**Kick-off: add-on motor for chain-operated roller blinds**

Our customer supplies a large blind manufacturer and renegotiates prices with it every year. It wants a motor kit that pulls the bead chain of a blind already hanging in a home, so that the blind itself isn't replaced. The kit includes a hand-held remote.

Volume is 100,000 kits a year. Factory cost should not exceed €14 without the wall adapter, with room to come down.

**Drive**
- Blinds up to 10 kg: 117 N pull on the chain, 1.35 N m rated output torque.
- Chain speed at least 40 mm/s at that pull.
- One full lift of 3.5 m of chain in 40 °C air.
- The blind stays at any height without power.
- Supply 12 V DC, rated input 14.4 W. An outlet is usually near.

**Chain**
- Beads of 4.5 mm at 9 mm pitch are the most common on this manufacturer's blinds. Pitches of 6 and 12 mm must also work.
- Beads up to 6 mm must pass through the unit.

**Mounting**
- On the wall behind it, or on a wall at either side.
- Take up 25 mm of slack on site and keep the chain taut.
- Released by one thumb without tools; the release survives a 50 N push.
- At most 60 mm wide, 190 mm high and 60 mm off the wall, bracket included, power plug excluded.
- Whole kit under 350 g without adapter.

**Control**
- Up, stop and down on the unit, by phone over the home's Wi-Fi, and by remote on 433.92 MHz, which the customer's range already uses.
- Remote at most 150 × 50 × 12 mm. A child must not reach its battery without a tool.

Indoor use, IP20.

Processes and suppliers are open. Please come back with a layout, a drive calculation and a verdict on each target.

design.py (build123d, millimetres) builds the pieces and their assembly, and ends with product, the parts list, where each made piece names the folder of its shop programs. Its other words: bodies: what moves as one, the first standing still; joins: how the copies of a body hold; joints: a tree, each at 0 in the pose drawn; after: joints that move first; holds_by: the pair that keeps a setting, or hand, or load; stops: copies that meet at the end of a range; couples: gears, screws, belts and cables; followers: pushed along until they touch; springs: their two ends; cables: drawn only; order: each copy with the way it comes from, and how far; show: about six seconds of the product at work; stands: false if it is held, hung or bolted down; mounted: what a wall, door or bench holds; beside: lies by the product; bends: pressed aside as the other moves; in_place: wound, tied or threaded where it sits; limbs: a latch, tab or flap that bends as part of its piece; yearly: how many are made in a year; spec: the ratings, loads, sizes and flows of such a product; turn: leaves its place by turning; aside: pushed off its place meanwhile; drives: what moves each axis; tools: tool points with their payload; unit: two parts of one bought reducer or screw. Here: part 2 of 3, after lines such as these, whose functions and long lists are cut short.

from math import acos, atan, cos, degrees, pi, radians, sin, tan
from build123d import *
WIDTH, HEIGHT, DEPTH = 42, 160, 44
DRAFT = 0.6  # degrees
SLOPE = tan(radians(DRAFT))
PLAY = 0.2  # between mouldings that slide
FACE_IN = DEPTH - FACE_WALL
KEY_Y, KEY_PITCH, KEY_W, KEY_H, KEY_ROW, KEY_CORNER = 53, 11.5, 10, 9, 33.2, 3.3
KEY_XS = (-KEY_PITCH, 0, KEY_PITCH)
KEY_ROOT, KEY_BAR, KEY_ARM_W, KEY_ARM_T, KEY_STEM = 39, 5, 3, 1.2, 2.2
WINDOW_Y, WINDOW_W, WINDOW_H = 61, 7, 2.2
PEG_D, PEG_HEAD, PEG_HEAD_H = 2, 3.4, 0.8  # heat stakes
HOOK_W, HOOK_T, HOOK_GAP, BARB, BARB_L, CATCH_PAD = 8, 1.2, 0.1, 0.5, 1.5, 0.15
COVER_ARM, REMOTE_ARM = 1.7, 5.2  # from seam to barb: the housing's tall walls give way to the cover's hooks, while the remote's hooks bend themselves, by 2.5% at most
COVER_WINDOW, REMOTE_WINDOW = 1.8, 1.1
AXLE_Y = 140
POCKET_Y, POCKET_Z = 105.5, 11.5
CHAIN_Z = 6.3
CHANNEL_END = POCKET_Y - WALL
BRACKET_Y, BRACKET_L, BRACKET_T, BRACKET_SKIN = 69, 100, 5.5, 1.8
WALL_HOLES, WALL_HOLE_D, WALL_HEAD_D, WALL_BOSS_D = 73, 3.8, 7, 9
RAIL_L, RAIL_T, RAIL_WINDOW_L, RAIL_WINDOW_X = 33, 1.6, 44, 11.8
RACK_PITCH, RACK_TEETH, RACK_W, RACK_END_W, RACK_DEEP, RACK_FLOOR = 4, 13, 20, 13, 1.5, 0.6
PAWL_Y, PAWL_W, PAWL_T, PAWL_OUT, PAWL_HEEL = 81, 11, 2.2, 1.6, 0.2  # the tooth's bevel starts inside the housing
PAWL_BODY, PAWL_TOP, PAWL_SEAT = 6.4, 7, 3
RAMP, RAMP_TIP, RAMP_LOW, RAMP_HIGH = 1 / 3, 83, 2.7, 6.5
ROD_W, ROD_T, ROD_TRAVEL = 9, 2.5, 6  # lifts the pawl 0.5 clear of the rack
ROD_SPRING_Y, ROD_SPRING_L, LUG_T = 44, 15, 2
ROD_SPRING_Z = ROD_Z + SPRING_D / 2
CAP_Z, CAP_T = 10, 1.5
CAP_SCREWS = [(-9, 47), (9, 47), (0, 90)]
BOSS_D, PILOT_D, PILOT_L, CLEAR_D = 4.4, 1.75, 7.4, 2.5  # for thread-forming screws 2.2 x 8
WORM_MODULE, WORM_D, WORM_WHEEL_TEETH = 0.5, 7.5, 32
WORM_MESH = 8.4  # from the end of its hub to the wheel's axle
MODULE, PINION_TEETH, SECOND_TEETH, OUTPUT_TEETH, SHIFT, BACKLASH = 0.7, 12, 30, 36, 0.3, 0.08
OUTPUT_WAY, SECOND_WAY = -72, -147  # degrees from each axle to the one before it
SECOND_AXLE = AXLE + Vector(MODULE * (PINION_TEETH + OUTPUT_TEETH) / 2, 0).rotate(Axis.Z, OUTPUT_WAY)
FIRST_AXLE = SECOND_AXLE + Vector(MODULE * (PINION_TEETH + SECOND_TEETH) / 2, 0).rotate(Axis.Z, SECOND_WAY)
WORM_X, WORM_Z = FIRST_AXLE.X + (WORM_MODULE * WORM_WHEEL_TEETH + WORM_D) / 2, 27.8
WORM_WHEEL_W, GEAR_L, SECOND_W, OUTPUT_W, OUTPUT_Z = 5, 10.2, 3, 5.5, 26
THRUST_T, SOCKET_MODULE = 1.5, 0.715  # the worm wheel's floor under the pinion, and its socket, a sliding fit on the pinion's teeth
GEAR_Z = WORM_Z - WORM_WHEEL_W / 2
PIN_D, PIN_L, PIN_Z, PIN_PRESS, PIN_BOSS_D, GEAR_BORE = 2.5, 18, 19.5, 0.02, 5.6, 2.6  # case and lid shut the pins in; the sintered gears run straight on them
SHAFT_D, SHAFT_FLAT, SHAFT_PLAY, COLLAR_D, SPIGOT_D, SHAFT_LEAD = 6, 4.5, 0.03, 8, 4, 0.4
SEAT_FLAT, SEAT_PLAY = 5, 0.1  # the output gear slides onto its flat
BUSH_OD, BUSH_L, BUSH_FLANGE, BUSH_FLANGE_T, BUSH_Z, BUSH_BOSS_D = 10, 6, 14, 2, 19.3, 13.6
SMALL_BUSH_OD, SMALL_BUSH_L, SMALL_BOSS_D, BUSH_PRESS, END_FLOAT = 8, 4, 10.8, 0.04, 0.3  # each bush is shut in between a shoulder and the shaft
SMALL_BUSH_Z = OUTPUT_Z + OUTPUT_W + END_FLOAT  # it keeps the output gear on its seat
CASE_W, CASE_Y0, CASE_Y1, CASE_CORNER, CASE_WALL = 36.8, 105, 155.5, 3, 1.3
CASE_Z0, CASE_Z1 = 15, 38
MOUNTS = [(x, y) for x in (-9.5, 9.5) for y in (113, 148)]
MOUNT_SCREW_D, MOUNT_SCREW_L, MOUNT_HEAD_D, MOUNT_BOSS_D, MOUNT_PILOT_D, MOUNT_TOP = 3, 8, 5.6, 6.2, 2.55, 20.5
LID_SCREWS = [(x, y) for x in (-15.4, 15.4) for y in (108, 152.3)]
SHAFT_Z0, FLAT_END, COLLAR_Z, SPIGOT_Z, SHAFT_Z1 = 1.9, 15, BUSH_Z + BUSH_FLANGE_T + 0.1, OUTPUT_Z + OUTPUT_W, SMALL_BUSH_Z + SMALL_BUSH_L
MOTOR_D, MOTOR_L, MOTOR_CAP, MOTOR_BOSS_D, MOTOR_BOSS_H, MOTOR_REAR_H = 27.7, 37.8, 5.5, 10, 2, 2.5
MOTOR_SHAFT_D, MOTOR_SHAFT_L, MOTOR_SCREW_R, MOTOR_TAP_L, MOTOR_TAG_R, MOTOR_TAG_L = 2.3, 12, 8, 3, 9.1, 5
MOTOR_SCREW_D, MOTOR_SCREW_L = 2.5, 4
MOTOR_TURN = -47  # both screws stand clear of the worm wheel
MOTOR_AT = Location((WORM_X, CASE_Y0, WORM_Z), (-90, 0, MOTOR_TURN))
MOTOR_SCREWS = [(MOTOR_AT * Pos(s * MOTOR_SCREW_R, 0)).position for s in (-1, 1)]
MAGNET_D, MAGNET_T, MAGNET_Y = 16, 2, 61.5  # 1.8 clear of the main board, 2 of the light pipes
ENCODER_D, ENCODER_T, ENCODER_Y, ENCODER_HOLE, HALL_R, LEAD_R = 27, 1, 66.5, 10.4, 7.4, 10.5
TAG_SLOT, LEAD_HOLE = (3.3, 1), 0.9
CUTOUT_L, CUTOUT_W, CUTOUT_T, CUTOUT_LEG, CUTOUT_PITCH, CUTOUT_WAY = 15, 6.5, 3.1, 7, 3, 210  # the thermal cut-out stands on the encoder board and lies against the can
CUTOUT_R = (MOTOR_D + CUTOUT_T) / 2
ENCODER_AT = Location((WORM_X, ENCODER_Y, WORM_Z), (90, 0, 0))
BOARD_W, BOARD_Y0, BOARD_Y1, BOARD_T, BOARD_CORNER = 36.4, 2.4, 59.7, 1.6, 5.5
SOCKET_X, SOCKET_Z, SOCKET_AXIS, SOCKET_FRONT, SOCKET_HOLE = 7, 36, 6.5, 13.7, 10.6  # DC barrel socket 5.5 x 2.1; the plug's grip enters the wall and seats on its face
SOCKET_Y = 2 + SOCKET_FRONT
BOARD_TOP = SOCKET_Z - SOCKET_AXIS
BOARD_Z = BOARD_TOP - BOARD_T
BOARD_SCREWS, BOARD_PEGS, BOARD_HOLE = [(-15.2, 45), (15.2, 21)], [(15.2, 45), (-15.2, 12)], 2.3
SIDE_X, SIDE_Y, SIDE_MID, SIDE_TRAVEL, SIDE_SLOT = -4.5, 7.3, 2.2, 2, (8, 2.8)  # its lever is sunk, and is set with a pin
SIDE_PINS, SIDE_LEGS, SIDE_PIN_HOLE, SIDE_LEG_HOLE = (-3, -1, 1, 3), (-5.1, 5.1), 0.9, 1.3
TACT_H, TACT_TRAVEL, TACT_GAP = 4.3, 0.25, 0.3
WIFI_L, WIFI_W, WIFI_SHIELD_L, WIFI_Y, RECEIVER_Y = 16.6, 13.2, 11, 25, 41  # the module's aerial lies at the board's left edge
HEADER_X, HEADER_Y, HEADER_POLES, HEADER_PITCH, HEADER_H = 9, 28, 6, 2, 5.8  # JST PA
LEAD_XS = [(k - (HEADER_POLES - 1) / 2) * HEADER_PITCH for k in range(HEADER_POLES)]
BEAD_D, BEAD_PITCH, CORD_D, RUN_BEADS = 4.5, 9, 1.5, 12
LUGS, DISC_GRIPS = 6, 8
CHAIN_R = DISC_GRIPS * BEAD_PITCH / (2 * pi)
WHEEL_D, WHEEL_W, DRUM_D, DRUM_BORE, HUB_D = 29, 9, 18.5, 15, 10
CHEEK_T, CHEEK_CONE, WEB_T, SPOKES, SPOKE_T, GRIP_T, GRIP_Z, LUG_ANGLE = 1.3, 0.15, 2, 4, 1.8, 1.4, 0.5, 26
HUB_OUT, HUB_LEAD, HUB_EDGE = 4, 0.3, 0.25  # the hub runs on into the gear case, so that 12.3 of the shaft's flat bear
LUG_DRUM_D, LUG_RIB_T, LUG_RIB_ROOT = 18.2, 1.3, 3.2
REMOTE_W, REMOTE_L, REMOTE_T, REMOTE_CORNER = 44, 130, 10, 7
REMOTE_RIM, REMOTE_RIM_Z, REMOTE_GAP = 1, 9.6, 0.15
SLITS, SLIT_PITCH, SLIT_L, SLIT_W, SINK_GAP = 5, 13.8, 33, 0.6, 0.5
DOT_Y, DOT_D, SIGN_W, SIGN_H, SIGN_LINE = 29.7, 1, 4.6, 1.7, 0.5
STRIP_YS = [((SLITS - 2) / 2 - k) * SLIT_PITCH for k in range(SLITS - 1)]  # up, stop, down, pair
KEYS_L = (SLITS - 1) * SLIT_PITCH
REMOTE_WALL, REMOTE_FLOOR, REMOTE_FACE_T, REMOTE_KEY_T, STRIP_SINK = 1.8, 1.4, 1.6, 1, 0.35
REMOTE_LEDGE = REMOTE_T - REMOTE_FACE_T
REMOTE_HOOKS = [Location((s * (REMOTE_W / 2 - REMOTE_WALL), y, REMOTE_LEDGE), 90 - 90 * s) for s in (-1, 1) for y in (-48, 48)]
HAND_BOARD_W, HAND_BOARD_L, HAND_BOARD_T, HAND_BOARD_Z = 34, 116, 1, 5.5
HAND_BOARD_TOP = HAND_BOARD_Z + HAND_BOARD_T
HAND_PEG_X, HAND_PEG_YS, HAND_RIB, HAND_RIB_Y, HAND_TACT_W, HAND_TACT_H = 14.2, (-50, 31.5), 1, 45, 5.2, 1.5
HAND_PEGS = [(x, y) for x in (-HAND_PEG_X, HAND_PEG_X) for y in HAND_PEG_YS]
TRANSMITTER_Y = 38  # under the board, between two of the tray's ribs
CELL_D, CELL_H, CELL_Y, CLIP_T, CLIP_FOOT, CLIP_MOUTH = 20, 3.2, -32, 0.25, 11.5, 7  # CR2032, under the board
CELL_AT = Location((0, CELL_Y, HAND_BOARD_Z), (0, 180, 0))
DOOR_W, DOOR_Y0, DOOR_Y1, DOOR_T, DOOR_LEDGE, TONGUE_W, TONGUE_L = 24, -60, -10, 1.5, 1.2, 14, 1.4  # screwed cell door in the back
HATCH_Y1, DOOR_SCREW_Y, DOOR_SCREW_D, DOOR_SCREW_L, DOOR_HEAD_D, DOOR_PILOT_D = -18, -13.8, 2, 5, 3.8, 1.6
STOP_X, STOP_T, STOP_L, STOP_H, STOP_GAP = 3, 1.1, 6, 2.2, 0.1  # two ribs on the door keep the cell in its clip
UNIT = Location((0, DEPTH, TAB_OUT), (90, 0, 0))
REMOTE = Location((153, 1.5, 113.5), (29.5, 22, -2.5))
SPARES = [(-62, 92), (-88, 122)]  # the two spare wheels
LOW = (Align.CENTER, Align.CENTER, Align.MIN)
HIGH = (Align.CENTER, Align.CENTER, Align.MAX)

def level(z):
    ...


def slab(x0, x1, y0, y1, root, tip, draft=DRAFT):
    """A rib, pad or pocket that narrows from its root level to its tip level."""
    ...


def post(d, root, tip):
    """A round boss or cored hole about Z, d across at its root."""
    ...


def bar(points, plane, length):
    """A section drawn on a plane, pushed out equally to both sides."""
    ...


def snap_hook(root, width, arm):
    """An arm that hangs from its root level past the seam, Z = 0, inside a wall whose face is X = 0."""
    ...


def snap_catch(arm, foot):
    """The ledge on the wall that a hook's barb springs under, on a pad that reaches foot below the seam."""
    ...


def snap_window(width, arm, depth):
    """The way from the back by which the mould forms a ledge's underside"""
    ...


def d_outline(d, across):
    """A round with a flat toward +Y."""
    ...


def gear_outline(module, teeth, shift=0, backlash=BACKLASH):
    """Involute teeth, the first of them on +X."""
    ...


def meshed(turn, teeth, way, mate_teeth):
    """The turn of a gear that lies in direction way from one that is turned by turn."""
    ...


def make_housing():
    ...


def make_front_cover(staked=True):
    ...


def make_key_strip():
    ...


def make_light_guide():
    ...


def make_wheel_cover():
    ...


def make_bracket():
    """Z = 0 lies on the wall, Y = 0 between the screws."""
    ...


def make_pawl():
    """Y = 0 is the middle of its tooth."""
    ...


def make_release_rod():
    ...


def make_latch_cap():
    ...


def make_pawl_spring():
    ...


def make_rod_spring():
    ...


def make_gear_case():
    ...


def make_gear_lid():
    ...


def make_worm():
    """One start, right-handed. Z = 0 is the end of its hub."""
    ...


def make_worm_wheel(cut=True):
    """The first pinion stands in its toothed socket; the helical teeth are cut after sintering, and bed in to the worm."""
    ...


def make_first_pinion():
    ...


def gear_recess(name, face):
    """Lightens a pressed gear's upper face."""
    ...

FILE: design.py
def make_second_gear():
    with BuildPart() as gear:
        extrude(gear_outline(MODULE, PINION_TEETH, SHIFT), amount=GEAR_L - SECOND_W)
        extrude(level(GEAR_L - SECOND_W) * gear_outline(MODULE, SECOND_TEETH, -SHIFT), amount=SECOND_W)
        add(gear_recess("second", GEAR_L), mode=Mode.SUBTRACT)
        Hole(GEAR_BORE / 2)
    return gear.part


def make_output_gear():
    with BuildPart() as gear:
        extrude(gear_outline(MODULE, OUTPUT_TEETH, -SHIFT), amount=OUTPUT_W)
        add(gear_recess("output", OUTPUT_W), mode=Mode.SUBTRACT)
        extrude(d_outline(SHAFT_D - SHAFT_PLAY + SEAT_PLAY, SEAT_FLAT + SEAT_PLAY), amount=OUTPUT_W, mode=Mode.SUBTRACT)
    return gear.part


def make_output_shaft():
    r, spigot, lead = (SHAFT_D - SHAFT_PLAY) / 2, (SPIGOT_D - SHAFT_PLAY) / 2, SHAFT_LEAD
    with BuildPart() as shaft:
        with BuildSketch(Plane.XZ):
            Polygon((0, SHAFT_Z0), (r - lead, SHAFT_Z0), (r, SHAFT_Z0 + lead), (r, COLLAR_Z), (COLLAR_D / 2, COLLAR_Z), (COLLAR_D / 2, OUTPUT_Z), (r, OUTPUT_Z),
                    (r, SPIGOT_Z - lead), (r - lead, SPIGOT_Z), (spigot, SPIGOT_Z), (spigot, SHAFT_Z1 - lead), (spigot - lead, SHAFT_Z1), (0, SHAFT_Z1), align=None)
        revolve(axis=Axis.Z)
        add(slab(-COLLAR_D, COLLAR_D, SHAFT_FLAT - SHAFT_D / 2, COLLAR_D, SHAFT_Z0, FLAT_END, 0), mode=Mode.SUBTRACT)  # drives the chain wheel
        add(slab(-COLLAR_D, COLLAR_D, SEAT_FLAT - r, COLLAR_D, OUTPUT_Z, SPIGOT_Z, 0), mode=Mode.SUBTRACT)  # takes the gear's torque
    return shaft.part


def make_large_bush():
    with BuildPart() as bush:
        with Locations((0, 0, BUSH_FLANGE_T)):
            Cylinder(BUSH_OD / 2, BUSH_L, align=HIGH)
        Cylinder(BUSH_FLANGE / 2, BUSH_FLANGE_T, align=LOW)
        Hole(SHAFT_D / 2)
        rims = bush.edges().filter_by(GeomType.CIRCLE).group_by(Axis.Z)
        chamfer(rims[0] + rims[-1], 0.3)
    return bush.part


def make_small_bush():
    with BuildPart() as bush:
        Cylinder(SMALL_BUSH_OD / 2, SMALL_BUSH_L, align=LOW)
        Hole(SPIGOT_D / 2)
        chamfer(bush.edges().filter_by(GeomType.CIRCLE), 0.3)
    return bush.part


def make_gear_pin():
    with BuildPart() as pin:
        Cylinder(PIN_D / 2, PIN_L, align=LOW)
        chamfer(pin.edges().filter_by(GeomType.CIRCLE), 0.3)
    return pin.part


def make_motor():
    with BuildPart() as motor:
        Cylinder(MOTOR_D / 2, MOTOR_L - MOTOR_CAP, align=HIGH)
        fillet(motor.faces().sort_by(Axis.Z)[-1].edges(), 0.9)
        Cylinder(MOTOR_D / 2 - 0.5, MOTOR_L, align=HIGH)
        Cylinder(MOTOR_BOSS_D / 2, MOTOR_BOSS_H, align=LOW)
        with Locations((0, 0, -MOTOR_L)):
            Cylinder(MOTOR_BOSS_D / 2, MOTOR_REAR_H, align=HIGH)
            with GridLocations(2 * MOTOR_TAG_R, 0, 2, 1):
                Box(0.4, 2.8, MOTOR_TAG_L, align=HIGH)
        Hole(MOTOR_SHAFT_D / 2 + 0.02)
        with GridLocations(2 * MOTOR_SCREW_R, 0, 2, 1):
            Cylinder(MOTOR_SCREW_D / 2, MOTOR_TAP_L, align=HIGH, mode=Mode.SUBTRACT)
    return motor.part


def make_motor_shaft():
    with BuildPart() as shaft:
        with Locations((0, 0, MOTOR_SHAFT_L)):
            Cylinder(MOTOR_SHAFT_D / 2, MOTOR_SHAFT_L + CASE_Y0 - MAGNET_Y, align=HIGH)
        chamfer(shaft.edges().filter_by(GeomType.CIRCLE), 0.2)
    return shaft.part


def make_thermal_cutout():
    """In series with the motor. Its two stiff legs stand in Z = 0, and its flat side looks toward -X."""
    with BuildPart() as cutout:
        with BuildSketch(level(-CUTOUT_LEG)):
            RectangleRounded(CUTOUT_T, CUTOUT_W, 0.8)
        extrude(amount=-CUTOUT_L)
        with BuildSketch(level(-CUTOUT_LEG)):
            with GridLocations(0, CUTOUT_PITCH, 1, 2):
                Circle(LEAD_HOLE / 2 - 0.05)
        extrude(amount=CUTOUT_LEG + ENCODER_T + 0.8)
    return cutout.part


def make_magnet():
    with BuildPart() as magnet:
        Cylinder(MAGNET_D / 2, MAGNET_T, align=LOW)
        Hole(MOTOR_SHAFT_D / 2 - 0.015)
    return magnet.part


# ================================================================ Chain wheels and chain


def wheel_hub():
    """Hub, web and spokes inside a wheel's drum, with the D-bore for the 6 mm shaft. Only the bore's round has draft, so that its flat bears from end to end."""
    half = WHEEL_W / 2
    ends = ((-1, half), (1, half + HUB_OUT))
    with BuildPart() as hub:
        add([post(HUB_D, 0, way * end) for way, end in ends])
        rims = hub.edges().filter_by(GeomType.CIRCLE).sort_by(Axis.Z)
        chamfer([rims[0], rims[-1]], HUB_EDGE)
        with PolarLocations(0, SPOKES, 45):
            for way in (-1, 1):
                add(slab(0, DRUM_BORE / 2 + 0.3, -SPOKE_T / 2, SPOKE_T / 2, 0, way * (half - 0.3)))
        Cylinder(DRUM_BORE / 2 + 0.3, WEB_T)
        with BuildPart(mode=Mode.SUBTRACT):
            add([post(SHAFT_D + 2 * end * SLOPE, way * end, 0) for way, end in ends])
            add(slab(-HUB_D, HUB_D, SHAFT_FLAT - SHAFT_D / 2 + 0.02, HUB_D, -WHEEL_W, WHEEL_W, 0), mode=Mode.SUBTRACT)
        for way, end in ends:
            extrude(level(way * end) * d_outline(SHAFT_D + 2 * HUB_LEAD, SHAFT_FLAT + 2 * HUB_LEAD), amount=-way * 2 * HUB_LEAD, taper=45, mode=Mode.SUBTRACT)
    return hub.part


def drum_room():
    with BuildPart() as room:
        add([post(DRUM_BORE, way * WHEEL_W / 2, 0) for way in (-1, 1)])
    return room.part


def grip(z, reach, root_t):
    """A curved rib on +X, under a cheek whose inner face is at z; it thins toward its crest and its tip."""
    way, drum, tip = z / abs(z), DRUM_D / 2 - 0.3, WHEEL_D / 2 - reach
    with BuildPart() as rib:
        with BuildSketch(Plane.XZ):
            with BuildLine():
                Polyline((tip, z), (tip, z + way * 0.3), (drum, z + way * 0.3), (drum, way * GRIP_Z))
                ThreePointArc((drum, way * GRIP_Z), (CHAIN_R, way * (GRIP_Z + 0.25)), (tip, z))
            make_face()
        extrude(amount=root_t, both=True)
        with BuildSketch(level(z + way * 0.3)):
            Polygon((drum - 1, -root_t / 2), (tip + 1, -GRIP_T / 2), (tip + 1, GRIP_T / 2), (drum - 1, root_t / 2), align=None)
        extrude(amount=-z, taper=DRAFT, mode=Mode.INTERSECT)
    return rib.part


def lug_rib():
    """A rib on +X that reaches the middle of the groove, so that a bead meets it squarely; it flares into lug and drum where the round beads leave room."""
    under, drum, tip, crest, root = WHEEL_W / 2 - CHEEK_T, LUG_DRUM_D / 2 - 0.3, WHEEL_D / 2 - 0.2, LUG_RIB_T / 2, LUG_RIB_ROOT / 2
    with BuildPart() as rib:
        add(bar([(-crest, 0), (crest, 0), (crest + 0.02, 1), (root, under + 0.1), (-root, under + 0.1), (-crest - 0.02, 1)], Plane.YZ, WHEEL_D))
        with BuildSketch(level(under + 0.1)):
            Polygon((drum, -root), (drum + 1.5, -crest + 0.1), (drum + 1.5, crest - 0.1), (drum, root), align=None)
        extrude(amount=-under - 0.1, taper=DRAFT)
        with BuildSketch(Plane.XZ):
            with BuildLine():
                Polyline((tip, under), (tip, under + 0.1), (drum, under + 0.1), (drum, 0), (CHAIN_R, 0))
                TangentArc((CHAIN_R, 0), (tip - 0.2, 2.2), tangent=(1, 0))
                Line((tip - 0.2, 2.2), (tip, under))
            make_face()
        extrude(amount=LUG_RIB_ROOT, both=True, mode=Mode.INTERSECT)
    return rib.part


def make_lug_wheel():
    """Two staggered rows of lugs: each lug's share of the drum leans away from it, so that two mould halves draw."""
    half, drum, share = WHEEL_W / 2, LUG_DRUM_D / 2, 180 / LUGS
    with BuildPart() as tooth:
        with BuildSketch(Plane.XZ.rotated((0, 0, -share / 2))):
            Polygon((drum - 2, -half), (drum - 2 * WHEEL_W * SLOPE, -half), (drum, half), (drum - 2, half), align=None)
        revolve(axis=Axis.Z, revolution_arc=share)
        with BuildSketch(level(half - CHEEK_T)) as lug:
            Polygon((0, 0), *[(WHEEL_D, s * WHEEL_D * tan(radians(LUG_ANGLE / 2))) for s in (-1, 1)], align=None)
            Circle(WHEEL_D / 2, mode=Mode.INTERSECT)
            fillet(lug.vertices().group_by(Axis.X)[-1], 1)
            Circle(drum - 1, mode=Mode.SUBTRACT)
        extrude(amount=CHEEK_T, taper=DRAFT)
        add(lug_rib())
    with BuildPart() as wheel:
        for k in range(2 * LUGS):
            add(tooth.part.rotate(Axis.X, 180 * (k % 2)).rotate(Axis.Z, k * share))
        add(drum_room(), mode=Mode.SUBTRACT)
        add(wheel_hub())
    return wheel.part


def spool():
    """Drum and two round cheeks, coned inside."""
    half, drum, rim = WHEEL_W / 2, DRUM_D / 2, WHEEL_D / 2
    with BuildPart() as part:
        with BuildSketch(Plane.XZ):
            Polygon((0, 0), (drum, 0), (drum, half - CHEEK_T - CHEEK_CONE), (rim, half - CHEEK_T), (rim, half), (0, half), align=None)
            mirror(about=Plane.XZ)
        revolve(axis=Axis.Z)
        add(drum_room(), mode=Mode.SUBTRACT)
    return part.part


def make_star_wheel():
    with BuildPart() as wheel:
        add(spool())
        with BuildSketch(level(-WHEEL_W / 2)) as star:
            with PolarLocations(WHEEL_D / 4, LUGS):
                Rectangle(WHEEL_D / 2 - 0.6, 5)
            Circle(DRUM_D / 2 + 1.3)
            fillet(star.vertices(), 1.6)
        extrude(amount=WHEEL_W, mode=Mode.INTERSECT)
        with PolarLocations(0, LUGS):
            for way in (-1, 1):
                add(grip(way * (WHEEL_W / 2 - CHEEK_T), 0.6, 2.2))
        add(wheel_hub())
    return wheel.part


def make_disc_wheel():
    with BuildPart() as wheel:
        add(spool())
        chamfer([e for e in wheel.edges().filter_by(GeomType.CIRCLE) if e.radius > WHEEL_D / 2 - 0.1 and abs(e.center().Z) > WHEEL_W / 2 - 0.1], 0.3)
        with PolarLocations(0, DISC_GRIPS):
            for way in (-1, 1):
                add(grip(way * (WHEEL_W / 2 - CHEEK_T), 0.8, 2.6))
        add(wheel_hub())
    return wheel.part


def make_chain_run():
    """The blind's endless chain is drawn from the height of the axle up to a cut"""
    with BuildPart() as run:
        Cylinder(CORD_D / 2, RUN_BEADS * BEAD_PITCH, align=LOW)
        with Locations([(0, 0, (k + 0.5) * BEAD_PITCH) for k in range(RUN_BEADS)]):
            Sphere(BEAD_D / 2)
    return run.part


def make_chain_bight():
    """The half turn of chain under the wheel."""
    with BuildPart() as bight:
        with BuildSketch(Plane.XZ):
            with Locations((-CHAIN_R, 0)):
                Circle(CORD_D / 2)
        revolve(axis=Axis.Z, revolution_arc=180)
        with PolarLocations(CHAIN_R, DISC_GRIPS // 2, 180 + 180 / DISC_GRIPS, 180):
            Sphere(BEAD_D / 2)
    return bight.part


# ================================================================ Boards and what is soldered to them


def make_main_board():
    with BuildPart() as board:
        with BuildSketch() as plan:
            with Locations((0, BOARD_Y0)):
                Rectangle(BOARD_W, BOARD_Y1 - BOARD_Y0, align=(Align.CENTER, Align.MIN))
            fillet(plan.vertices().group_by(Axis.Y)[0], BOARD_CORNER)
            with Locations(BOARD_SCREWS + BOARD_PEGS):
                Circle(BOARD_HOLE / 2, mode=Mode.SUBTRACT)
            with Locations((SOCKET_X, SOCKET_Y), (SOCKET_X, SOCKET_Y - 6)):
                SlotOverall(3, 1, mode=Mode.SUBTRACT)
            with Locations((SOCKET_X + 4.7, SOCKET_Y - 3)):
                SlotOverall(3, 1, rotation=90, mode=Mode.SUBTRACT)
            with Locations([(SIDE_X + x, SIDE_Y) for x in SIDE_PINS]):
                Circle(SIDE_PIN_HOLE / 2, mode=Mode.SUBTRACT)
            with Locations([(SIDE_X + x, SIDE_Y) for x in SIDE_LEGS]):
                Circle(SIDE_LEG_HOLE / 2, mode=Mode.SUBTRACT)
            with Locations([(HEADER_X + x, HEADER_Y) for x in LEAD_XS]):
                Circle(0.375, mode=Mode.SUBTRACT)
        extrude(amount=BOARD_T)
    return board.part


def make_encoder_board():
    """Its parts face the magnet; +Y is toward the front."""
    with BuildPart() as board:
        with BuildSketch() as plan:
            Circle(ENCODER_D / 2)
            with PolarLocations(CUTOUT_R, 1, CUTOUT_WAY):  # tab for the thermal cut-out
                with Locations((-2, 0)):
                    RectangleRounded(8, CUTOUT_W + 1, 1)
                with GridLocations(0, CUTOUT_PITCH, 1, 2):
                    Circle(LEAD_HOLE / 2, mode=Mode.SUBTRACT)
            fillet([v for v in plan.vertices() if abs(Vector(v).length - ENCODER_D / 2) < 0.01 and v.Y < -1], 1)
            Circle(ENCODER_HOLE / 2, mode=Mode.SUBTRACT)
            with PolarLocations(MOTOR_TAG_R, 2, -MOTOR_TURN):
                SlotOverall(*TAG_SLOT, rotation=90, mode=Mode.SUBTRACT)
            with Locations([(x, -LEAD_R) for x in LEAD_XS]):
                Circle(LEAD_HOLE / 2, mode=Mode.SUBTRACT)
        extrude(amount=ENCODER_T)
    return board.part


def make_remote_board():
    with BuildPart() as board:
        with BuildSketch():
            RectangleRounded(HAND_BOARD_W, HAND_BOARD_L, 2)
            with Locations(HAND_PEGS):
                Circle(BOARD_HOLE / 2, mode=Mode.SUBTRACT)
        extrude(amount=HAND_BOARD_T)
    return board.part


def make_socket():
    """DC barrel socket 5.5 x 2.1; the plug enters from -Y."""
    with BuildPart() as socket:
        with Locations((0, 1.75 - SOCKET_FRONT)):
            Box(9, 3.5, 11, align=LOW)
        with Locations((0, 0.8)):
            Box(9, 13.5, SOCKET_AXIS, align=(Align.CENTER, Align.MAX, Align.MIN))
        with Locations(Location((0, 0.8, SOCKET_AXIS), (90, 0, 0))):
            Cylinder(4, 13.5, align=LOW)
        with Locations(Location((0, -SOCKET_FRONT, SOCKET_AXIS), (-90, 0, 0))):
            Cylinder(3.2, 9.5, align=LOW, mode=Mode.SUBTRACT)
            with Locations((0, 0, 1)):
                Cylinder(1, 9, align=LOW)
        with Locations((0, 0), (0, -6)):
            Box(2.4, 0.4, 3.5, align=HIGH)
        with Locations((4.65, -3)):
            Box(0.4, 2.4, 7)
    return socket.part


def make_side_switch():
    with BuildPart() as body:
        Box(10.6, 4.5, 2 * SIDE_MID, align=LOW)
        with Locations((0, -2.25, SIDE_MID)):
            Box(2 + 2 * SIDE_TRAVEL, 2, 1.7, mode=Mode.SUBTRACT)
        with Locations([(x, 0) for x in SIDE_PINS]):
            Box(0.6, 0.4, 3.2, align=HIGH)
        with Locations([(x, 0) for x in SIDE_LEGS]):
            Box(0.3, 1.1, 3, align=HIGH)
    return body.part


def make_side_lever():
    with BuildPart() as lever:
        with Locations((0, -1.3, SIDE_MID)):
            Box(2, 4.95, 1.5, align=(Align.CENTER, Align.MAX, Align.CENTER))
    return lever.part


def make_key_switch():
    with BuildPart() as body:
        Box(6, 6, 3.5, align=LOW)
        with Locations((0, 0, 3.5)):
            Cylinder(1.85, 2.6, mode=Mode.SUBTRACT)
        with GridLocations(7.4, 4.5, 2, 2):
            Box(1.6, 0.7, 0.3, align=LOW)
    return body.part


def make_key_button():
    with BuildPart() as button:
        with Locations((0, 0, TACT_H)):
            Cylinder(1.75, TACT_H - 2.7, align=HIGH)
        chamfer(button.faces().sort_by(Axis.Z)[-1].edges(), 0.15)
    return button.part


def make_remote_switch():
    """Its button is drawn in one with it"""
    with BuildPart() as switch:
        Box(HAND_TACT_W, HAND_TACT_W, 0.8, align=LOW)
        chamfer(switch.edges().filter_by(Axis.Z), 1)
        Cylinder(1, HAND_TACT_H, align=LOW)
        with GridLocations(0, 3.7, 1, 2):
            Box(HAND_TACT_W + 1.2, 0.5, 0.2, align=LOW)
    return switch.part


def make_wifi_module():
    """Its aerial lies toward -X, beside the shield."""
    with BuildPart() as module:
        Box(WIFI_L, WIFI_W, 0.8, align=LOW)
        with Locations(((WIFI_L - WIFI_SHIELD_L) / 2 - 0.2, 0, 0)):
            Box(WIFI_SHIELD_L, WIFI_W - 0.4, 2.4, align=LOW)
    return module.part


def make_radio_chip(legs):
    """A chip in an SO package."""
    with BuildPart() as chip:
        Box(legs // 2 * 1.27 - 0.2, 3.9, 1.6, align=LOW)
        with GridLocations(1.27, 0, legs // 2, 1):
            Box(0.4, 6, 0.2, align=LOW)
    return chip.part


def make_header():
    """JST PA, side entry, open toward +Y, with a keyway on top."""
    span = (HEADER_POLES - 1) * HEADER_PITCH
    with BuildPart() as header:
        with Locations((0, -1.35)):
            Box(span + 4, 8.2, HEADER_H, align=(Align.CENTER, Align.MIN, Align.MIN))
        with Locations((0, 1.4, 0.6)):
            Box(span + 2.9, 6, HEADER_H - 1.2, align=(Align.CENTER, Align.MIN, Align.MIN), mode=Mode.SUBTRACT)
            Box(span - 1, 6, HEADER_H, align=(Align.CENTER, Align.MIN, Align.MIN), mode=Mode.SUBTRACT)
        with Locations([(x, 0) for x in LEAD_XS]):
            Box(0.5, 0.5, 3.4, align=HIGH)
    return header.part


def make_plug():
    span = (HEADER_POLES - 1) * HEADER_PITCH
    with BuildPart() as plug:
        with Locations((0, 1.4, 0.6)):
            Box(span + 2.94, 6.85, HEADER_H - 1.2, align=(Align.CENTER, Align.MIN, Align.MIN))
            Box(span - 1.2, 6.85, HEADER_H - 0.6, align=(Align.CENTER, Align.MIN, Align.MIN))
    return plug.part


def make_cell():
    """Its minus pole lies on Z = 0."""
    with BuildPart() as cell:
        with Locations((0, 0, 0.3)):
            Cylinder(CELL_D / 2, CELL_H - 0.3, align=LOW)
        fillet(cell.edges().filter_by(GeomType.CIRCLE), 0.4)
        Cylinder(8.8, 0.3, align=LOW)
    return cell.part


def make_cell_clip():
    """The cell slides in from -Y, under two fingers."""
    half, roof = CELL_D / 2 + 0.1, CELL_H + 0.4
    with BuildPart() as clip:
        with BuildSketch(level(roof)):
            Polygon((-half, -4), (-6, -CLIP_MOUTH), (6, -CLIP_MOUTH), (half, -4), (half, 3), (2, half), (-2, half), (-half, 3), align=None)
            with GridLocations(8, 0, 2, 1):
                Rectangle(3.6, 9, mode=Mode.SUBTRACT)
        extrude(amount=CLIP_T)
        for s in (-1, 1):
            foot = [(half, roof + CLIP_T), (half, 0), (CLIP_FOOT + 1.3, 0), (CLIP_FOOT + 1.3, CLIP_T), (half + CLIP_T, CLIP_T), (half + CLIP_T, roof + CLIP_T)]
            add(bar([(s * x, z) for x, z in foot], Plane.XZ, 5))
            finger = [(-4.6, roof), (2, CELL_H - 0.2), (3.5, CELL_H + 0.1), (3.5, CELL_H + 0.1 + CLIP_T), (2, CELL_H - 0.2 + CLIP_T), (-4.6, roof + CLIP_T)]
            add(bar(finger, Plane.YZ.offset(s * 4), 2.6))
        add(slab(-2, 2, half, half + CLIP_T, 0.8, roof + CLIP_T, 0))
    return clip.part


# ================================================================ Remote


def remote_outline(inset=0):
    with BuildSketch() as sketch:
        RectangleRounded(REMOTE_W - 2 * inset, REMOTE_L - 2 * inset, REMOTE_CORNER - inset)
    return sketch.sketch


def door_outline(inset=0):
    with BuildSketch() as sketch:
        with Locations((0, (DOOR_Y0 + DOOR_Y1) / 2)):
            RectangleRounded(DOOR_W - 2 * inset, DOOR_Y1 - DOOR_Y0 - 2 * inset, 2 - inset)
    return sketch.sketch


def door_recess():
    """The cell door's bed in the back, with the pilot hole of its screw."""
    with BuildPart() as recess:
        extrude(door_outline(), amount=DOOR_T, taper=DRAFT)
        with Locations((0, DOOR_SCREW_Y)):
            add(post(DOOR_PILOT_D, DOOR_T, HAND_BOARD_Z))
    return recess.part


def make_remote_tray():
    rest, reach, frame, hatch = HAND_BOARD_W / 2 + 0.5, HAND_BOARD_W / 2 - 0.5, DOOR_W / 2 + DOOR_LEDGE, DOOR_W / 2 - DOOR_LEDGE
    with BuildPart() as tray:
        extrude(level(REMOTE_RIM_Z) * remote_outline(), amount=-REMOTE_RIM_Z, taper=DRAFT)
        fillet(tray.faces().sort_by(Axis.Z)[0].edges(), 0.8)
        extrude(level(REMOTE_LEDGE) * remote_outline(REMOTE_RIM), amount=REMOTE_FACE_T, mode=Mode.SUBTRACT)
        extrude(level(REMOTE_LEDGE) * remote_outline(REMOTE_WALL), amount=REMOTE_FLOOR - REMOTE_LEDGE, taper=DRAFT, mode=Mode.SUBTRACT)
        add(slab(rest, rest + 1, -KEYS_L / 2, KEYS_L / 2, REMOTE_FLOOR, REMOTE_T - REMOTE_KEY_T - STRIP_SINK))  # a pressed strip's free side lands on this rib

        # ribs and pegs under the board, ledge and boss for the door, and the hatch through which the cell slides out
        add([slab(-reach, reach, y - HAND_RIB / 2, y + HAND_RIB / 2, REMOTE_FLOOR, HAND_BOARD_Z) for y in (*STRIP_YS, *HAND_PEG_YS, HAND_RIB_Y)])
        add(slab(-frame, frame, DOOR_Y0 - DOOR_LEDGE, DOOR_Y1 + DOOR_LEDGE, REMOTE_FLOOR, DOOR_T + DOOR_LEDGE))
        add(slab(-hatch, hatch, DOOR_Y0 - 2 * DOOR_LEDGE, HATCH_Y1, REMOTE_LEDGE, REMOTE_FLOOR), mode=Mode.SUBTRACT)
        with Locations((0, DOOR_SCREW_Y)):
            add(post(BOSS_D, DOOR_T, HAND_BOARD_Z))
        add(door_recess(), mode=Mode.SUBTRACT)
        with Locations(HAND_PEGS):
            add(post(PEG_D, REMOTE_FLOOR, HAND_BOARD_TOP + 1.2))
        with Locations(REMOTE_HOOKS):
            add(snap_catch(REMOTE_ARM, REMOTE_LEDGE - REMOTE_FLOOR))
            add(snap_window(REMOTE_WINDOW, REMOTE_ARM, REMOTE_LEDGE), mode=Mode.SUBTRACT)
    return tray.part


def make_cell_door():
    """Its tongue hooks over the tray's floor, and one screw keeps a child from the cell."""
    stop = CELL_Y - CELL_D / 2 - STOP_GAP
    with BuildPart() as door:
        extrude(level(DOOR_T) * door_outline(PLAY), amount=-DOOR_T, taper=DRAFT)
        add(slab(-TONGUE_W / 2, TONGUE_W / 2, DOOR_Y0 - TONGUE_L, DOOR_Y0 + 2, DOOR_T, DOOR_T + DOOR_LEDGE))
        add([slab(x - STOP_T / 2, x + STOP_T / 2, stop - STOP_L, stop, DOOR_T, DOOR_T + STOP_H) for x in (-STOP_X, STOP_X)])
        with Locations(Location((0, DOOR_SCREW_Y), (180, 0, 0))):
            CounterSinkHole(DOOR_SCREW_D / 2 + 0.1, DOOR_HEAD_D / 2, counter_sink_angle=90)
    return door.part


def make_remote_face():
    edge, under = REMOTE_W / 2 - REMOTE_RIM - REMOTE_GAP, REMOTE_T - REMOTE_KEY_T
    up, stop, down, _ = STRIP_YS
    with BuildPart() as face:
        extrude(level(REMOTE_LEDGE) * remote_outline(REMOTE_RIM + REMOTE_GAP), amount=REMOTE_FACE_T)
        fillet(face.faces().sort_by(Axis.Z)[-1].edges(), 0.3)
        add(slab(edge - SINK_GAP, REMOTE_W, -KEYS_L / 2, KEYS_L / 2, REMOTE_LEDGE, REMOTE_T, 0), mode=Mode.SUBTRACT)
        add(slab(-SLIT_L / 2 - 1, REMOTE_W, -KEYS_L / 2 - 1, KEYS_L / 2 + 1, REMOTE_LEDGE, under, 0), mode=Mode.SUBTRACT)  # thin, so that the strips bend
        with BuildSketch(level(under)):  # slits, wider below for the mould's sake
            with GridLocations(0, SLIT_PITCH, 1, SLITS):
                Rectangle(SLIT_L + 0.5, SLIT_W + 0.5)
        extrude(amount=REMOTE_KEY_T, taper=degrees(atan(0.25 / REMOTE_KEY_T)), mode=Mode.SUBTRACT)
        with Locations((0, DOT_Y, REMOTE_LEDGE)):
            Cone(DOT_D, DOT_D / 2, REMOTE_FACE_T, align=LOW, mode=Mode.SUBTRACT)
        with BuildSketch(level(REMOTE_T)):  # up, stop and down, sunk so that a thumb finds them
            for y, rise in ((up, SIGN_H), (stop, 0), (down, -SIGN_H)):
                line = [(-SIGN_W / 2, y - rise / 2), (0, y + rise / 2), (SIGN_W / 2, y - rise / 2)]
                Polygon(*[(x, v - SIGN_LINE / 2) for x, v in line], *[(x, v + SIGN_LINE / 2) for x, v in line[::-1]], align=None)
        extrude(amount=-0.15, mode=Mode.SUBTRACT)
        with Locations([(0, y) for y in STRIP_YS]):
            add(post(2, under, HAND_BOARD_TOP + HAND_TACT_H + TACT_GAP))
        with Locations(HAND_PEGS):  # hold the board on its pegs
            add(post(BOSS_D, REMOTE_LEDGE, HAND_BOARD_TOP))
            add(post(BOARD_HOLE, HAND_BOARD_TOP, REMOTE_LEDGE), mode=Mode.SUBTRACT)
        with Locations(REMOTE_HOOKS):
            add(snap_hook(0.1, HOOK_W, REMOTE_ARM))
    return face.part


# ================================================================ Screws


def cross_recess(top, d):
    with BuildPart() as recess:
        with Locations((0, 0, top)):
            Box(d, d / 5, d / 2, align=HIGH)
            Box(d / 5, d, d / 2, align=HIGH)
            Cone(d / 6, d / 2, d / 2, align=HIGH, mode=Mode.INTERSECT)
    return recess.part


def make_pan_screw(d, length, head_d, head_h, point):
    with BuildPart() as screw:
        Cylinder(head_d / 2, head_h, align=LOW)
        fillet(screw.faces().sort_by(Axis.Z)[-1].edges(), head_h / 2)
        with BuildSketch(Plane.XZ):
            Polygon((0, 0), (0, -length), (max(d / 2 - point, 0.2), -length), (d / 2, point - length), (d / 2, 0), align=None)
        revolve(axis=Axis.Z)
        add(cross_recess(head_h, d), mode=Mode.SUBTRACT)
    return screw.part


def make_countersunk_screw(d, length, head_d, point):
    with BuildPart() as screw:
        with BuildSketch(Plane.XZ):
            Polygon((0, 0), (0, -length), (max(d / 2 - point, 0.15), -length), (d / 2, point - length), (d / 2, (d - head_d) / 2), (head_d / 2, 0), align=None)
        revolve(axis=Axis.Z)
        add(cross_recess(0, d), mode=Mode.SUBTRACT)
    return screw.part


# ================================================================ Assembly


def on(x, y, z, turn=(0, 0, 0)):
    """A place in the drive unit."""
    return UNIT * Location((x, y, z), turn)


def at(x, y, z, frame=UNIT):
    return [round(v, 3) for v in (frame * Pos(x, y, z)).position]


def way(x, y, z, frame=UNIT):
    return [round(v, 4) for v in (frame * Pos(x, y, z)).position - frame.position]


WHEEL_TURN = 4  # its ribs have closed up to the beads
SECOND_TURN = meshed(WHEEL_TURN, OUTPUT_TEETH, OUTPUT_WAY, PINION_TEETH)
FIRST_TURN = meshed(SECOND_TURN, SECOND_TEETH, SECOND_WAY, PINION_TEETH)
WORM_TURN = 180 - FIRST_TURN * WORM_WHEEL_TEETH
WORM_Y = FIRST_AXLE.Y - WORM_MESH
BRACKET_Z = -PLAY - BRACKET_T

if __name__ == "__main__":
    small_screw = make_pan_screw(2.2, 8, 4.2, 1.83, 1.76)
    motor_screw = make_pan_screw(MOTOR_SCREW_D, MOTOR_SCREW_L, 5, 2.1, 0.3)
    case_screw = make_countersunk_screw(MOUNT_SCREW_D, MOUNT_SCREW_L, MOUNT_HEAD_D, 0.5)
    wall_screw = make_countersunk_screw(3.5, 20, WALL_HEAD_D, 4.2)
    door_screw = make_countersunk_screw(DOOR_SCREW_D, DOOR_SCREW_L, DOOR_HEAD_D, 0.3)
    pin, run, switch, button, flat_switch = make_gear_pin(), make_chain_run(), make_key_switch(), make_key_button(), make_remote_switch()
    key_places = [on(x, KEY_Y, BOARD_TOP) for x in KEY_XS]
    assembly = Compound(children=[
        on(0, BRACKET_Y, BRACKET_Z) * make_bracket(),  # Bracket-1
        *[on(0, BRACKET_Y + s * WALL_HOLES / 2, -PLAY - 1) * wall_screw for s in (-1, 1)],  # Wall screw
        UNIT * make_housing(),  # Housing-1
        UNIT * make_front_cover(),  # Front cover-1
        UNIT * make_key_strip(),  # Key strip-1
        UNIT * make_light_guide(),  # Light guide-1
        UNIT * make_wheel_cover(),  # Wheel cover-1
        on(0, PAWL_Y, 0) * make_pawl(),  # Pawl-1
        on(0, PAWL_Y, PAWL_SEAT) * make_pawl_spring(),  # Pawl spring-1
        UNIT * make_release_rod(),  # Release rod-1
        on(0, ROD_SPRING_Y, ROD_SPRING_Z, (-90, 0, 0)) * make_rod_spring(),  # Rod spring-1
        UNIT * make_latch_cap(),  # Latch cap-1
        *[on(x, y, CAP_Z + CAP_T) * small_screw for x, y in CAP_SCREWS],  # Cap screw
        UNIT * make_gear_case(),  # Gear case-1
        UNIT * make_gear_lid(),  # Gear lid-1

        *[on(x, y, CASE_Z1 + CASE_WALL) * small_screw for x, y in LID_SCREWS],  # Lid screw
        *[on(x, y, POCKET_Z, (180, 0, 0)) * case_screw for x, y in MOUNTS],  # Case screw
        on(0, AXLE_Y, BUSH_Z) * make_large_bush(),  # Large bush-1
        on(0, AXLE_Y, SMALL_BUSH_Z) * make_small_bush(),  # Small bush-1
        *[on(p.X, p.Y, PIN_Z) * pin for p in (FIRST_AXLE, SECOND_AXLE)],  # Gear pin
        UNIT * MOTOR_AT * make_motor(),  # Motor-1
        UNIT * MOTOR_AT * make_motor_shaft(),  # Motor shaft-1
        *[on(p.X, CASE_Y0 + CASE_WALL + (CASE_Z1 - p.Z) * SLOPE, p.Z, (-90, 0, 0)) * motor_screw for p in MOTOR_SCREWS],  # Motor screw
        on(WORM_X, WORM_Y, WORM_Z, (-90, 0, WORM_TURN)) * make_worm(),  # Worm-1
        on(WORM_X, MAGNET_Y, WORM_Z, (-90, 0, 0)) * make_magnet(),  # Encoder magnet-1
        UNIT * ENCODER_AT * make_encoder_board(),  # Encoder board-1
        UNIT * ENCODER_AT * Rot(0, 0, CUTOUT_WAY) * Pos(CUTOUT_R, 0) * make_thermal_cutout(),  # Thermal cut-out-1
        on(FIRST_AXLE.X, FIRST_AXLE.Y, GEAR_Z, (0, 0, FIRST_TURN)) * make_worm_wheel(),  # Worm wheel-1
        on(FIRST_AXLE.X, FIRST_AXLE.Y, GEAR_Z + THRUST_T, (0, 0, FIRST_TURN)) * make_first_pinion(),  # First pinion-1
        on(SECOND_AXLE.X, SECOND_AXLE.Y, GEAR_Z, (0, 0, SECOND_TURN)) * make_second_gear(),  # Second gear-1
        on(0, AXLE_Y, OUTPUT_Z, (0, 0, WHEEL_TURN)) * make_output_gear(),  # Output gear-1
        on(0, AXLE_Y, 0, (0, 0, WHEEL_TURN)) * make_output_shaft(),  # Output shaft-1
        on(0, AXLE_Y, CHAIN_Z, (0, 0, WHEEL_TURN)) * make_disc_wheel(),  # Disc wheel-1
        on(0, AXLE_Y, CHAIN_Z) * make_chain_bight(),  # Chain bight-1
        *[on(s * CHAIN_R, AXLE_Y, CHAIN_Z, (-90, 0, 0)) * run for s in (-1, 1)],  # Chain run
        on(0, 0, BOARD_Z) * make_main_board(),  # Main board-1
        *[on(x, y, BOARD_TOP) * small_screw for x, y in BOARD_SCREWS],  # Board screw
        on(SOCKET_X, SOCKET_Y, BOARD_TOP) * make_socket(),  # Power socket-1
        on(SIDE_X, SIDE_Y, BOARD_TOP) * make_side_switch(),  # Side switch-1
        on(SIDE_X, SIDE_Y, BOARD_TOP) * make_side_lever(),  # Side switch lever-1
        on(HEADER_X, HEADER_Y, BOARD_Z, (0, 180, 0)) * make_header(),  # Motor header-1
        on(HEADER_X, HEADER_Y, BOARD_Z, (0, 180, 0)) * make_plug(),  # Motor plug-1
        on((WIFI_L - BOARD_W) / 2, WIFI_Y, BOARD_TOP) * make_wifi_module(),  # Wi-Fi module-1
        on(0, RECEIVER_Y, BOARD_TOP) * make_radio_chip(8),  # Receiver-1
        *[place * switch for place in key_places],  # Key switch
        *[place * button for place in key_places],  # Key switch button
        REMOTE * make_remote_tray(),  # Remote tray-1
        REMOTE * make_remote_face(),  # Remote face-1
        REMOTE * Pos(0, 0, HAND_BOARD_Z) * make_remote_board(),  # Remote board-1
        *[REMOTE * Pos(0, y, HAND_BOARD_TOP) * flat_switch for y in STRIP_YS],  # Remote switch
        REMOTE * Location((0, TRANSMITTER_Y, HAND_BOARD_Z), (0, 180, 0)) * make_radio_chip(14),  # Transmitter-1
        REMOTE * CELL_AT * make_cell_clip(),  # Cell clip-1
        REMOTE * CELL_AT * make_cell(),  # Coin cell-1
        REMOTE * make_cell_door(),  # Cell door-1
        REMOTE * Location((0, DOOR_SCREW_Y, 0), (180, 0, 0)) * door_screw,  # Door screw-1
        Location((*SPARES[0], WHEEL_W / 2 + HUB_OUT), (180, 0, 0)) * make_star_wheel(),  # Star wheel-1
        Location((*SPARES[1], WHEEL_W / 2 + HUB_OUT), (180, 0, 0)) * make_lug_wheel(),  # Lug wheel-1
    ])

WHITE = "#f6f6f8 plastic"
MOTOR = "small brushed DC motor 385, 12 V, 13000 rpm, ball-raced, with rear shaft"  # 8.5 mN m an ampere, 1.5 ohm, 0.2 A idle; its ball race takes the worm's thrust of 27 N
CHAIN = "bead chain 4.5 x 9"  # the blind's own
TACT = "tactile switch 6 x 6 x 4.3, surface mount, 1.6 N"
SIDE = "slide switch SP3T, 3 positions, 10.6 x 4.4, 2 mm travel, lever 4, right angle"
FORWARD, BACK, UP, DOWN, RIGHT = way(0, 0, 1), way(0, 0, -1), way(0, 1, 0), way(0, -1, 0), way(1, 0, 0)
OFF_REMOTE, UNDER_REMOTE = way(0, 0, 1, REMOTE), way(0, 0, -1, REMOTE)
KEYS = ("up", "stop", "down")
KEY_TILT = degrees((TACT_GAP + TACT_TRAVEL) / (KEY_Y - KEY_ROOT))
RAIL_END = CHANNEL_END - BRACKET_Y - RAIL_L / 2
RACK_END = BRACKET_Y + (RACK_TEETH - 1) / 2 * RACK_PITCH - PAWL_Y  # the last notch; the unit slides on past it and lifts off
CHAIN_STEP = 2 * pi * CHAIN_R / 360
WIRES = ("red", "black", "orange", "brown", "yellow", "white")


def made(folder, material, finish, **more):
    return {"folder": folder, "material": material, "finish": finish, **more}


def bought(name, material, finish, grams, **more):
    return {"bought": name, "material": material, "finish": finish, "grams": grams, **more}


def copies(name, count):
    return [f"{name}-{k + 1}" for k in range(count)]


def put(names, direction=None, travel=30):
    step = {"put": [names] if isinstance(names, str) else names}
    return {**step, "from": direction, "travel": travel} if direction else step


product = {
    "name": "Bead-chain blind motor with radio remote",
    "yearly": 100000,
    "pieces": {
        "Bracket": made("bracket", "ABS", WHITE),
        "Housing": made("housing", "ABS", WHITE),
        "Front cover": made("front_cover", "ABS", WHITE, set=True),
        "Key strip": made("key_strip", "ABS", WHITE),
        "Light guide": made("light_guide", "PC", "#3a3430 plastic"),
        "Wheel cover": made("wheel_cover", "ABS", WHITE),
        "Pawl": made("pawl", "acetal (POM)", "white plastic"),
        "Release rod": made("release_rod", "acetal (POM)", "white plastic"),
        "Latch cap": made("latch_cap", "ABS", WHITE),
        "Pawl spring": made("pawl_spring", "spring steel", "steel"),
        "Rod spring": made("rod_spring", "stainless steel 304", "stainless steel"),
        "Gear case": made("gear_case", "PA6-GF30", "dark grey plastic"),
        "Gear lid": made("gear_lid", "PA6-GF30", "dark grey plastic"),
        "Worm": made("worm", "free-cutting steel 11SMnPb30", "steel"),
        "Worm wheel": made("worm_wheel", "sintered bronze", "bronze, brass-coloured"),
        "First pinion": made("first_pinion", "sintered steel", "steel"),
        "Second gear": made("second_gear", "sintered steel", "steel"),
        "Output gear": made("output_gear", "sintered steel", "steel"),
        "Output shaft": made("output_shaft", "stainless steel 420", "steel"),
        "Lug wheel": made("lug_wheel", "PA6-GF30", "dark grey plastic"),
        "Star wheel": made("star_wheel", "PA6-GF30", "dark grey plastic"),
        "Disc wheel": made("disc_wheel", "PA6-GF30", "dark grey plastic"),
        "Main board": made("main_board", "FR4", "green"),
        "Encoder board": made("encoder_board", "FR4", "green"),
        "Remote tray": made("remote_tray", "ABS", WHITE),
        "Remote face": made("remote_face", "ABS", WHITE),
        "Cell door": made("cell_door", "ABS", WHITE),
        "Remote board": made("remote_board", "FR4", "green"),
        "Motor": bought(MOTOR, "steel", "zinc steel", 74, threads=[{"male": False, "d": MOTOR_SCREW_D, "pitch": 0.45, "from": [s * MOTOR_SCREW_R, 0, 0], "to": [s * MOTOR_SCREW_R, 0, -MOTOR_TAP_L]} for s in (-1, 1)]),
        "Motor shaft": bought(MOTOR, "steel", "steel", 1.7),
        "Encoder magnet": bought("bonded ferrite encoder ring magnet 16 x 2.3 x 2, 6 poles", "plastic-bonded ferrite", "black plastic", 1.4),
        "Thermal cut-out": bought("bimetal thermal cut-out 15 x 6.5 x 3.1, 70 C, opens when hot, 24 V 5 A", "pbt", "white plastic", 0.8),
        "Large bush": bought("flanged sintered bush 6 x 10 x 6, flange 14 x 2", "sintered bronze SINT-A50, oil-soaked", "bronze, brass-coloured", 2.99),  # soaked in synthetic oil, which leaves the polyamide hub unharmed
        "Small bush": bought("sintered bronze bush 4 x 8 x 4", "sintered bronze SINT-A50, oil-soaked", "bronze, brass-coloured", 1),
        "Gear pin": bought("hardened dowel pin 2.5 m6 x 18, steel, ISO 8734", "hardened steel, 60 HRC", "ground steel", 0.7),
        "Power socket": bought("DC barrel socket 5.5 x 2.1, for boards, 24 V 2.5 A", "pbt", "black plastic", 1.65),
        "Side switch": bought(SIDE, "zinc steel", "zinc steel", 0.46),
        "Side switch lever": bought(SIDE, "pom", "black plastic", 0.04),
        "Key switch": bought(TACT, "pa6", "black plastic", 0.25),
        "Key switch button": bought(TACT, "pom", "grey plastic", 0.03),
        "Remote switch": bought("tactile switch 5.2 x 5.2 x 1.5, surface mount, 1.6 N", "stainless steel", "steel", 0.06),
        "Wi-Fi module": bought("Wi-Fi module ESP32-C3-MINI-1, 13.2 x 16.6 x 2.4, 3.3 V, with aerial", "FR4", "nickel", 0.9),
        "Receiver": bought("receiver chip 433.92 MHz, 3.3 V, SO-8", "epoxy", "black plastic", 0.08),
        "Transmitter": bought("transmitter chip 433.92 MHz with key controller, 3 V, SO-14", "epoxy", "black plastic", 0.14),
        "Motor header": bought("JST PA header S06B-PASK-2, 6 poles, 3 A", "pa6", "#efe9d8 plastic", 0.5),
        "Motor plug": bought("JST PA plug PAP-06V-S, 6 poles, 3 A", "pa6", "white plastic", 0.4),
        "Coin cell": bought("lithium coin and small cell CR2032, 3 V, 0.22 Ah", "nickel steel can with filling", "steel", 2.95),
        "Cell clip": bought("coin cell retainer clip 20 mm, surface mount", "phosphor bronze", "nickel", 0.7, flexible=True),
        "Chain run": bought(CHAIN, "acetal beads on polyester cord", "#eef0f4 plastic", 0.9, flexible=True),
        "Chain bight": bought(CHAIN, "acetal beads on polyester cord", "#eef0f4 plastic", 0.3, flexible=True),
        "Cap screw": {"bought": "TAPPING 2.2x8"},
        "Lid screw": {"bought": "TAPPING 2.2x8"},
        "Board screw": {"bought": "TAPPING 2.2x8"},
        "Motor screw": bought("pan head screw M2.5 x 4, cross recess, with locking patch", "steel", "zinc steel", 0.42,
                              threads=[{"male": True, "d": MOTOR_SCREW_D, "pitch": 0.45, "from": [0, 0, 0], "to": [0, 0, -MOTOR_SCREW_L]}]),
        "Case screw": bought("countersunk thread-forming screw for plastics 3 x 8, cross recess", "steel", "nickel", 0.5,
                             threads=[{"male": True, "d": MOUNT_SCREW_D, "pitch": -1.1, "from": [0, 0, -1.3], "to": [0, 0, -MOUNT_SCREW_L]}]),
        "Door screw": bought("countersunk thread-forming screw for plastics 2 x 5, cross recess", "steel", "nickel", 0.14,
                             threads=[{"male": True, "d": DOOR_SCREW_D, "pitch": -0.6, "from": [0, 0, -0.9], "to": [0, 0, -DOOR_SCREW_L]}]),
        "Wall screw": {"bought": "WOOD 3.5x20"},
    },
    "bodies": {
        "wall": ["Bracket-1"],
        "unit": ["Housing-1", "Front cover-1", "Key strip-1", "Light guide-1", "Latch cap-1", "Pawl spring-1", "Rod spring-1", "Gear case-1", "Gear lid-1", "Large bush-1", "Small bush-1",
                 "Motor-1", "Encoder board-1", "Thermal cut-out-1", "Main board-1", "Power socket-1", "Side switch-1", "Motor header-1", "Motor plug-1", "Wi-Fi module-1", "Receiver-1", "Wheel cover-1",
                 *copies("Gear pin", 2), *copies("Cap screw", 3), *copies("Lid screw", 4), *copies("Case screw", 4), *copies("Motor screw", 2), *copies("Board screw", 2), *copies("Key switch", 3)],
        "wheel": ["Output shaft-1", "Output gear-1", "Disc wheel-1", "Chain bight-1"],
        "second gear": ["Second gear-1"],
        "worm wheel": ["Worm wheel-1", "First pinion-1"],
        "rotor": ["Motor shaft-1", "Worm-1", "Encoder magnet-1"],
        "left run": ["Chain run-1"],
        "right run": ["Chain run-2"],
        "pawl": ["Pawl-1"],
        "rod": ["Release rod-1"],
        "lever": ["Side switch lever-1"],
        **{f"{name} button": [f"Key switch button-{k + 1}"] for k, name in enumerate(KEYS)},
    },
    "joins": [
        ["Front cover-1", "Housing-1", "snap"], ["Wheel cover-1", "Housing-1", "snap"], ["Remote face-1", "Remote tray-1", "snap"],
        ["Front cover-1", "Key strip-1", "stake"], ["Front cover-1", "Light guide-1", "stake"],
        ["Large bush-1", "Gear case-1", "press"], ["Small bush-1", "Gear lid-1", "press"], *[[pin, "Gear case-1", "press"] for pin in copies("Gear pin", 2)],
        ["Worm-1", "Motor shaft-1", "press"], ["Encoder magnet-1", "Motor shaft-1", "press"],
        ["Encoder board-1", "Motor-1", "solder"], ["Thermal cut-out-1", "Encoder board-1", "solder"], ["Motor plug-1", "Motor header-1", "press"],
        *[[part, "Main board-1", "solder"] for part in ("Power socket-1", "Side switch-1", "Motor header-1", "Wi-Fi module-1", "Receiver-1", *copies("Key switch", 3))],
        *[[part, "Remote board-1", "solder"] for part in ("Cell clip-1", "Transmitter-1", *copies("Remote switch", 4))],
        ["Coin cell-1", "Cell clip-1", "clamp"],
    ],
    "joints": [
        {"name": "tension", "type": "slide", "on": "wall", "moves": "unit", "at": at(0, BRACKET_Y, 0), "axis": UP, "range": [-RAIL_END, RACK_END], "after": {"release": ROD_TRAVEL}, "holds_by": ["Pawl-1", "Bracket-1"]},
        {"name": "chain wheel", "type": "hinge", "on": "unit", "moves": "wheel", "at": at(0, AXLE_Y, CHAIN_Z), "axis": FORWARD},
        {"name": "second gear", "type": "hinge", "on": "unit", "moves": "second gear", "at": at(SECOND_AXLE.X, SECOND_AXLE.Y, WORM_Z), "axis": FORWARD},
        {"name": "worm wheel", "type": "hinge", "on": "unit", "moves": "worm wheel", "at": at(FIRST_AXLE.X, FIRST_AXLE.Y, WORM_Z), "axis": FORWARD},
        {"name": "rotor", "type": "hinge", "on": "unit", "moves": "rotor", "at": at(WORM_X, CASE_Y0, WORM_Z), "axis": UP},
        # the chain is endless, runs as far as the taught limits allow, and is kept straight by its own tension
        *[{"name": name, "type": "slide", "on": "unit", "moves": name, "at": at(s * CHAIN_R, AXLE_Y, CHAIN_Z), "axis": UP, "range": [-2 * BEAD_PITCH, 2 * BEAD_PITCH]} for name, s in (("left run", -1), ("right run", 1))],
        {"name": "release", "type": "slide", "on": "unit", "moves": "rod", "at": at(0, 0, ROD_SPRING_Z), "axis": UP, "range": [0, ROD_TRAVEL]},
        {"name": "pawl", "type": "slide", "on": "unit", "moves": "pawl", "at": at(0, PAWL_Y, PAWL_SEAT), "axis": FORWARD, "range": [0, RAMP * ROD_TRAVEL]},
        {"name": "side switch", "type": "slide", "on": "unit", "moves": "lever", "at": at(SIDE_X, SIDE_Y, BOARD_TOP + SIDE_MID), "axis": RIGHT, "range": [-SIDE_TRAVEL, SIDE_TRAVEL], "holds_by": ["Side switch lever-1", "Side switch-1"]},
        *[{"name": f"{name} button", "type": "slide", "on": "unit", "moves": f"{name} button", "at": at(x, KEY_Y, BOARD_TOP + TACT_H), "axis": BACK, "range": [0, TACT_TRAVEL]} for name, x in zip(KEYS, KEY_XS)],
    ],
    "limbs": [
        *[{"name": f"{name} key", "of": "Key strip-1", "box": [[x - KEY_PITCH / 2, KEY_ROOT, BOARD_TOP], [x + KEY_PITCH / 2, WINDOW_Y, DEPTH + 2]], "at": at(x, KEY_ROOT, FACE_IN), "axis": way(-1, 0, 0), "range": [0, KEY_TILT]} for name, x in zip(KEYS, KEY_XS)],
    ],
    "stops": [
        {"joint": "release", "at": 0, "between": ["Release rod-1", "Housing-1"]},
        {"joint": "release", "at": ROD_TRAVEL, "between": ["Release rod-1", "Latch cap-1"]},
        {"joint": "tension", "at": -RAIL_END, "between": ["Housing-1", "Bracket-1"]},
    ],
    "couples": [
        {"follows": "second gear", "drive": "chain wheel", "ratio": -OUTPUT_TEETH / PINION_TEETH, "between": ["Second gear-1", "Output gear-1"]},
        {"follows": "worm wheel", "drive": "second gear", "ratio": -SECOND_TEETH / PINION_TEETH, "between": ["First pinion-1", "Second gear-1"]},
        {"follows": "rotor", "drive": "worm wheel", "ratio": -WORM_WHEEL_TEETH, "between": ["Worm-1", "Worm wheel-1"]},
        {"follows": "left run", "drive": "chain wheel", "ratio": -CHAIN_STEP, "friction": True, "between": ["Chain run-1", "Disc wheel-1"]},
        {"follows": "right run", "drive": "chain wheel", "ratio": CHAIN_STEP, "friction": True, "between": ["Chain run-2", "Disc wheel-1"]},
    ],
    "followers": [
        {"joint": "pawl", "between": ["Pawl-1", "Release rod-1"], "toward": -1},
        *[{"joint": f"{name} button", "between": [f"Key switch button-{k + 1}", f"{name} key"], "toward": -1} for k, name in enumerate(KEYS)],
    ],
    "bends": [[run, other] for run in copies("Chain run", 2) for other in ("Housing-1", "Wheel cover-1", "Chain bight-1")],  # the chain bends round the wheel
    "springs": [
        {"copy": "Pawl spring-1", "from": ["pawl", at(0, PAWL_Y, PAWL_SEAT)], "to": ["unit", at(0, PAWL_Y, CAP_Z)]},
        {"copy": "Rod spring-1", "from": ["rod", at(0, ROD_SPRING_Y, ROD_SPRING_Z)], "to": ["unit", at(0, ROD_SPRING_Y + ROD_SPRING_L, ROD_SPRING_Z)]},
    ],
    # Greased steel on bronze (friction 0.08) passes 43.6%, spur stages and bushes 85%: 15.2 mN m at 2 A x 240 x 37% is 1.35 N m, at 38 rpm; unloaded it turns 54 rpm
    # The bridge's limit of 2.37 A is 18.4 mN m: 1.63 N m, and still 1.35 at a friction of 0.11. At 0.05 the rated load puts 0.95 mN m back on the rotor, whose own drag is 1.7
    "drives": [{"joint": "chain wheel", "by": ["Motor-1", "Motor shaft-1"], "rated": 1.35, "peak": 1.63, "speed": 315, "brake": False}],
    "tools": [{"on": "Disc wheel-1", "at": at(CHAIN_R, AXLE_Y, CHAIN_Z), "payload_kg": 10}],
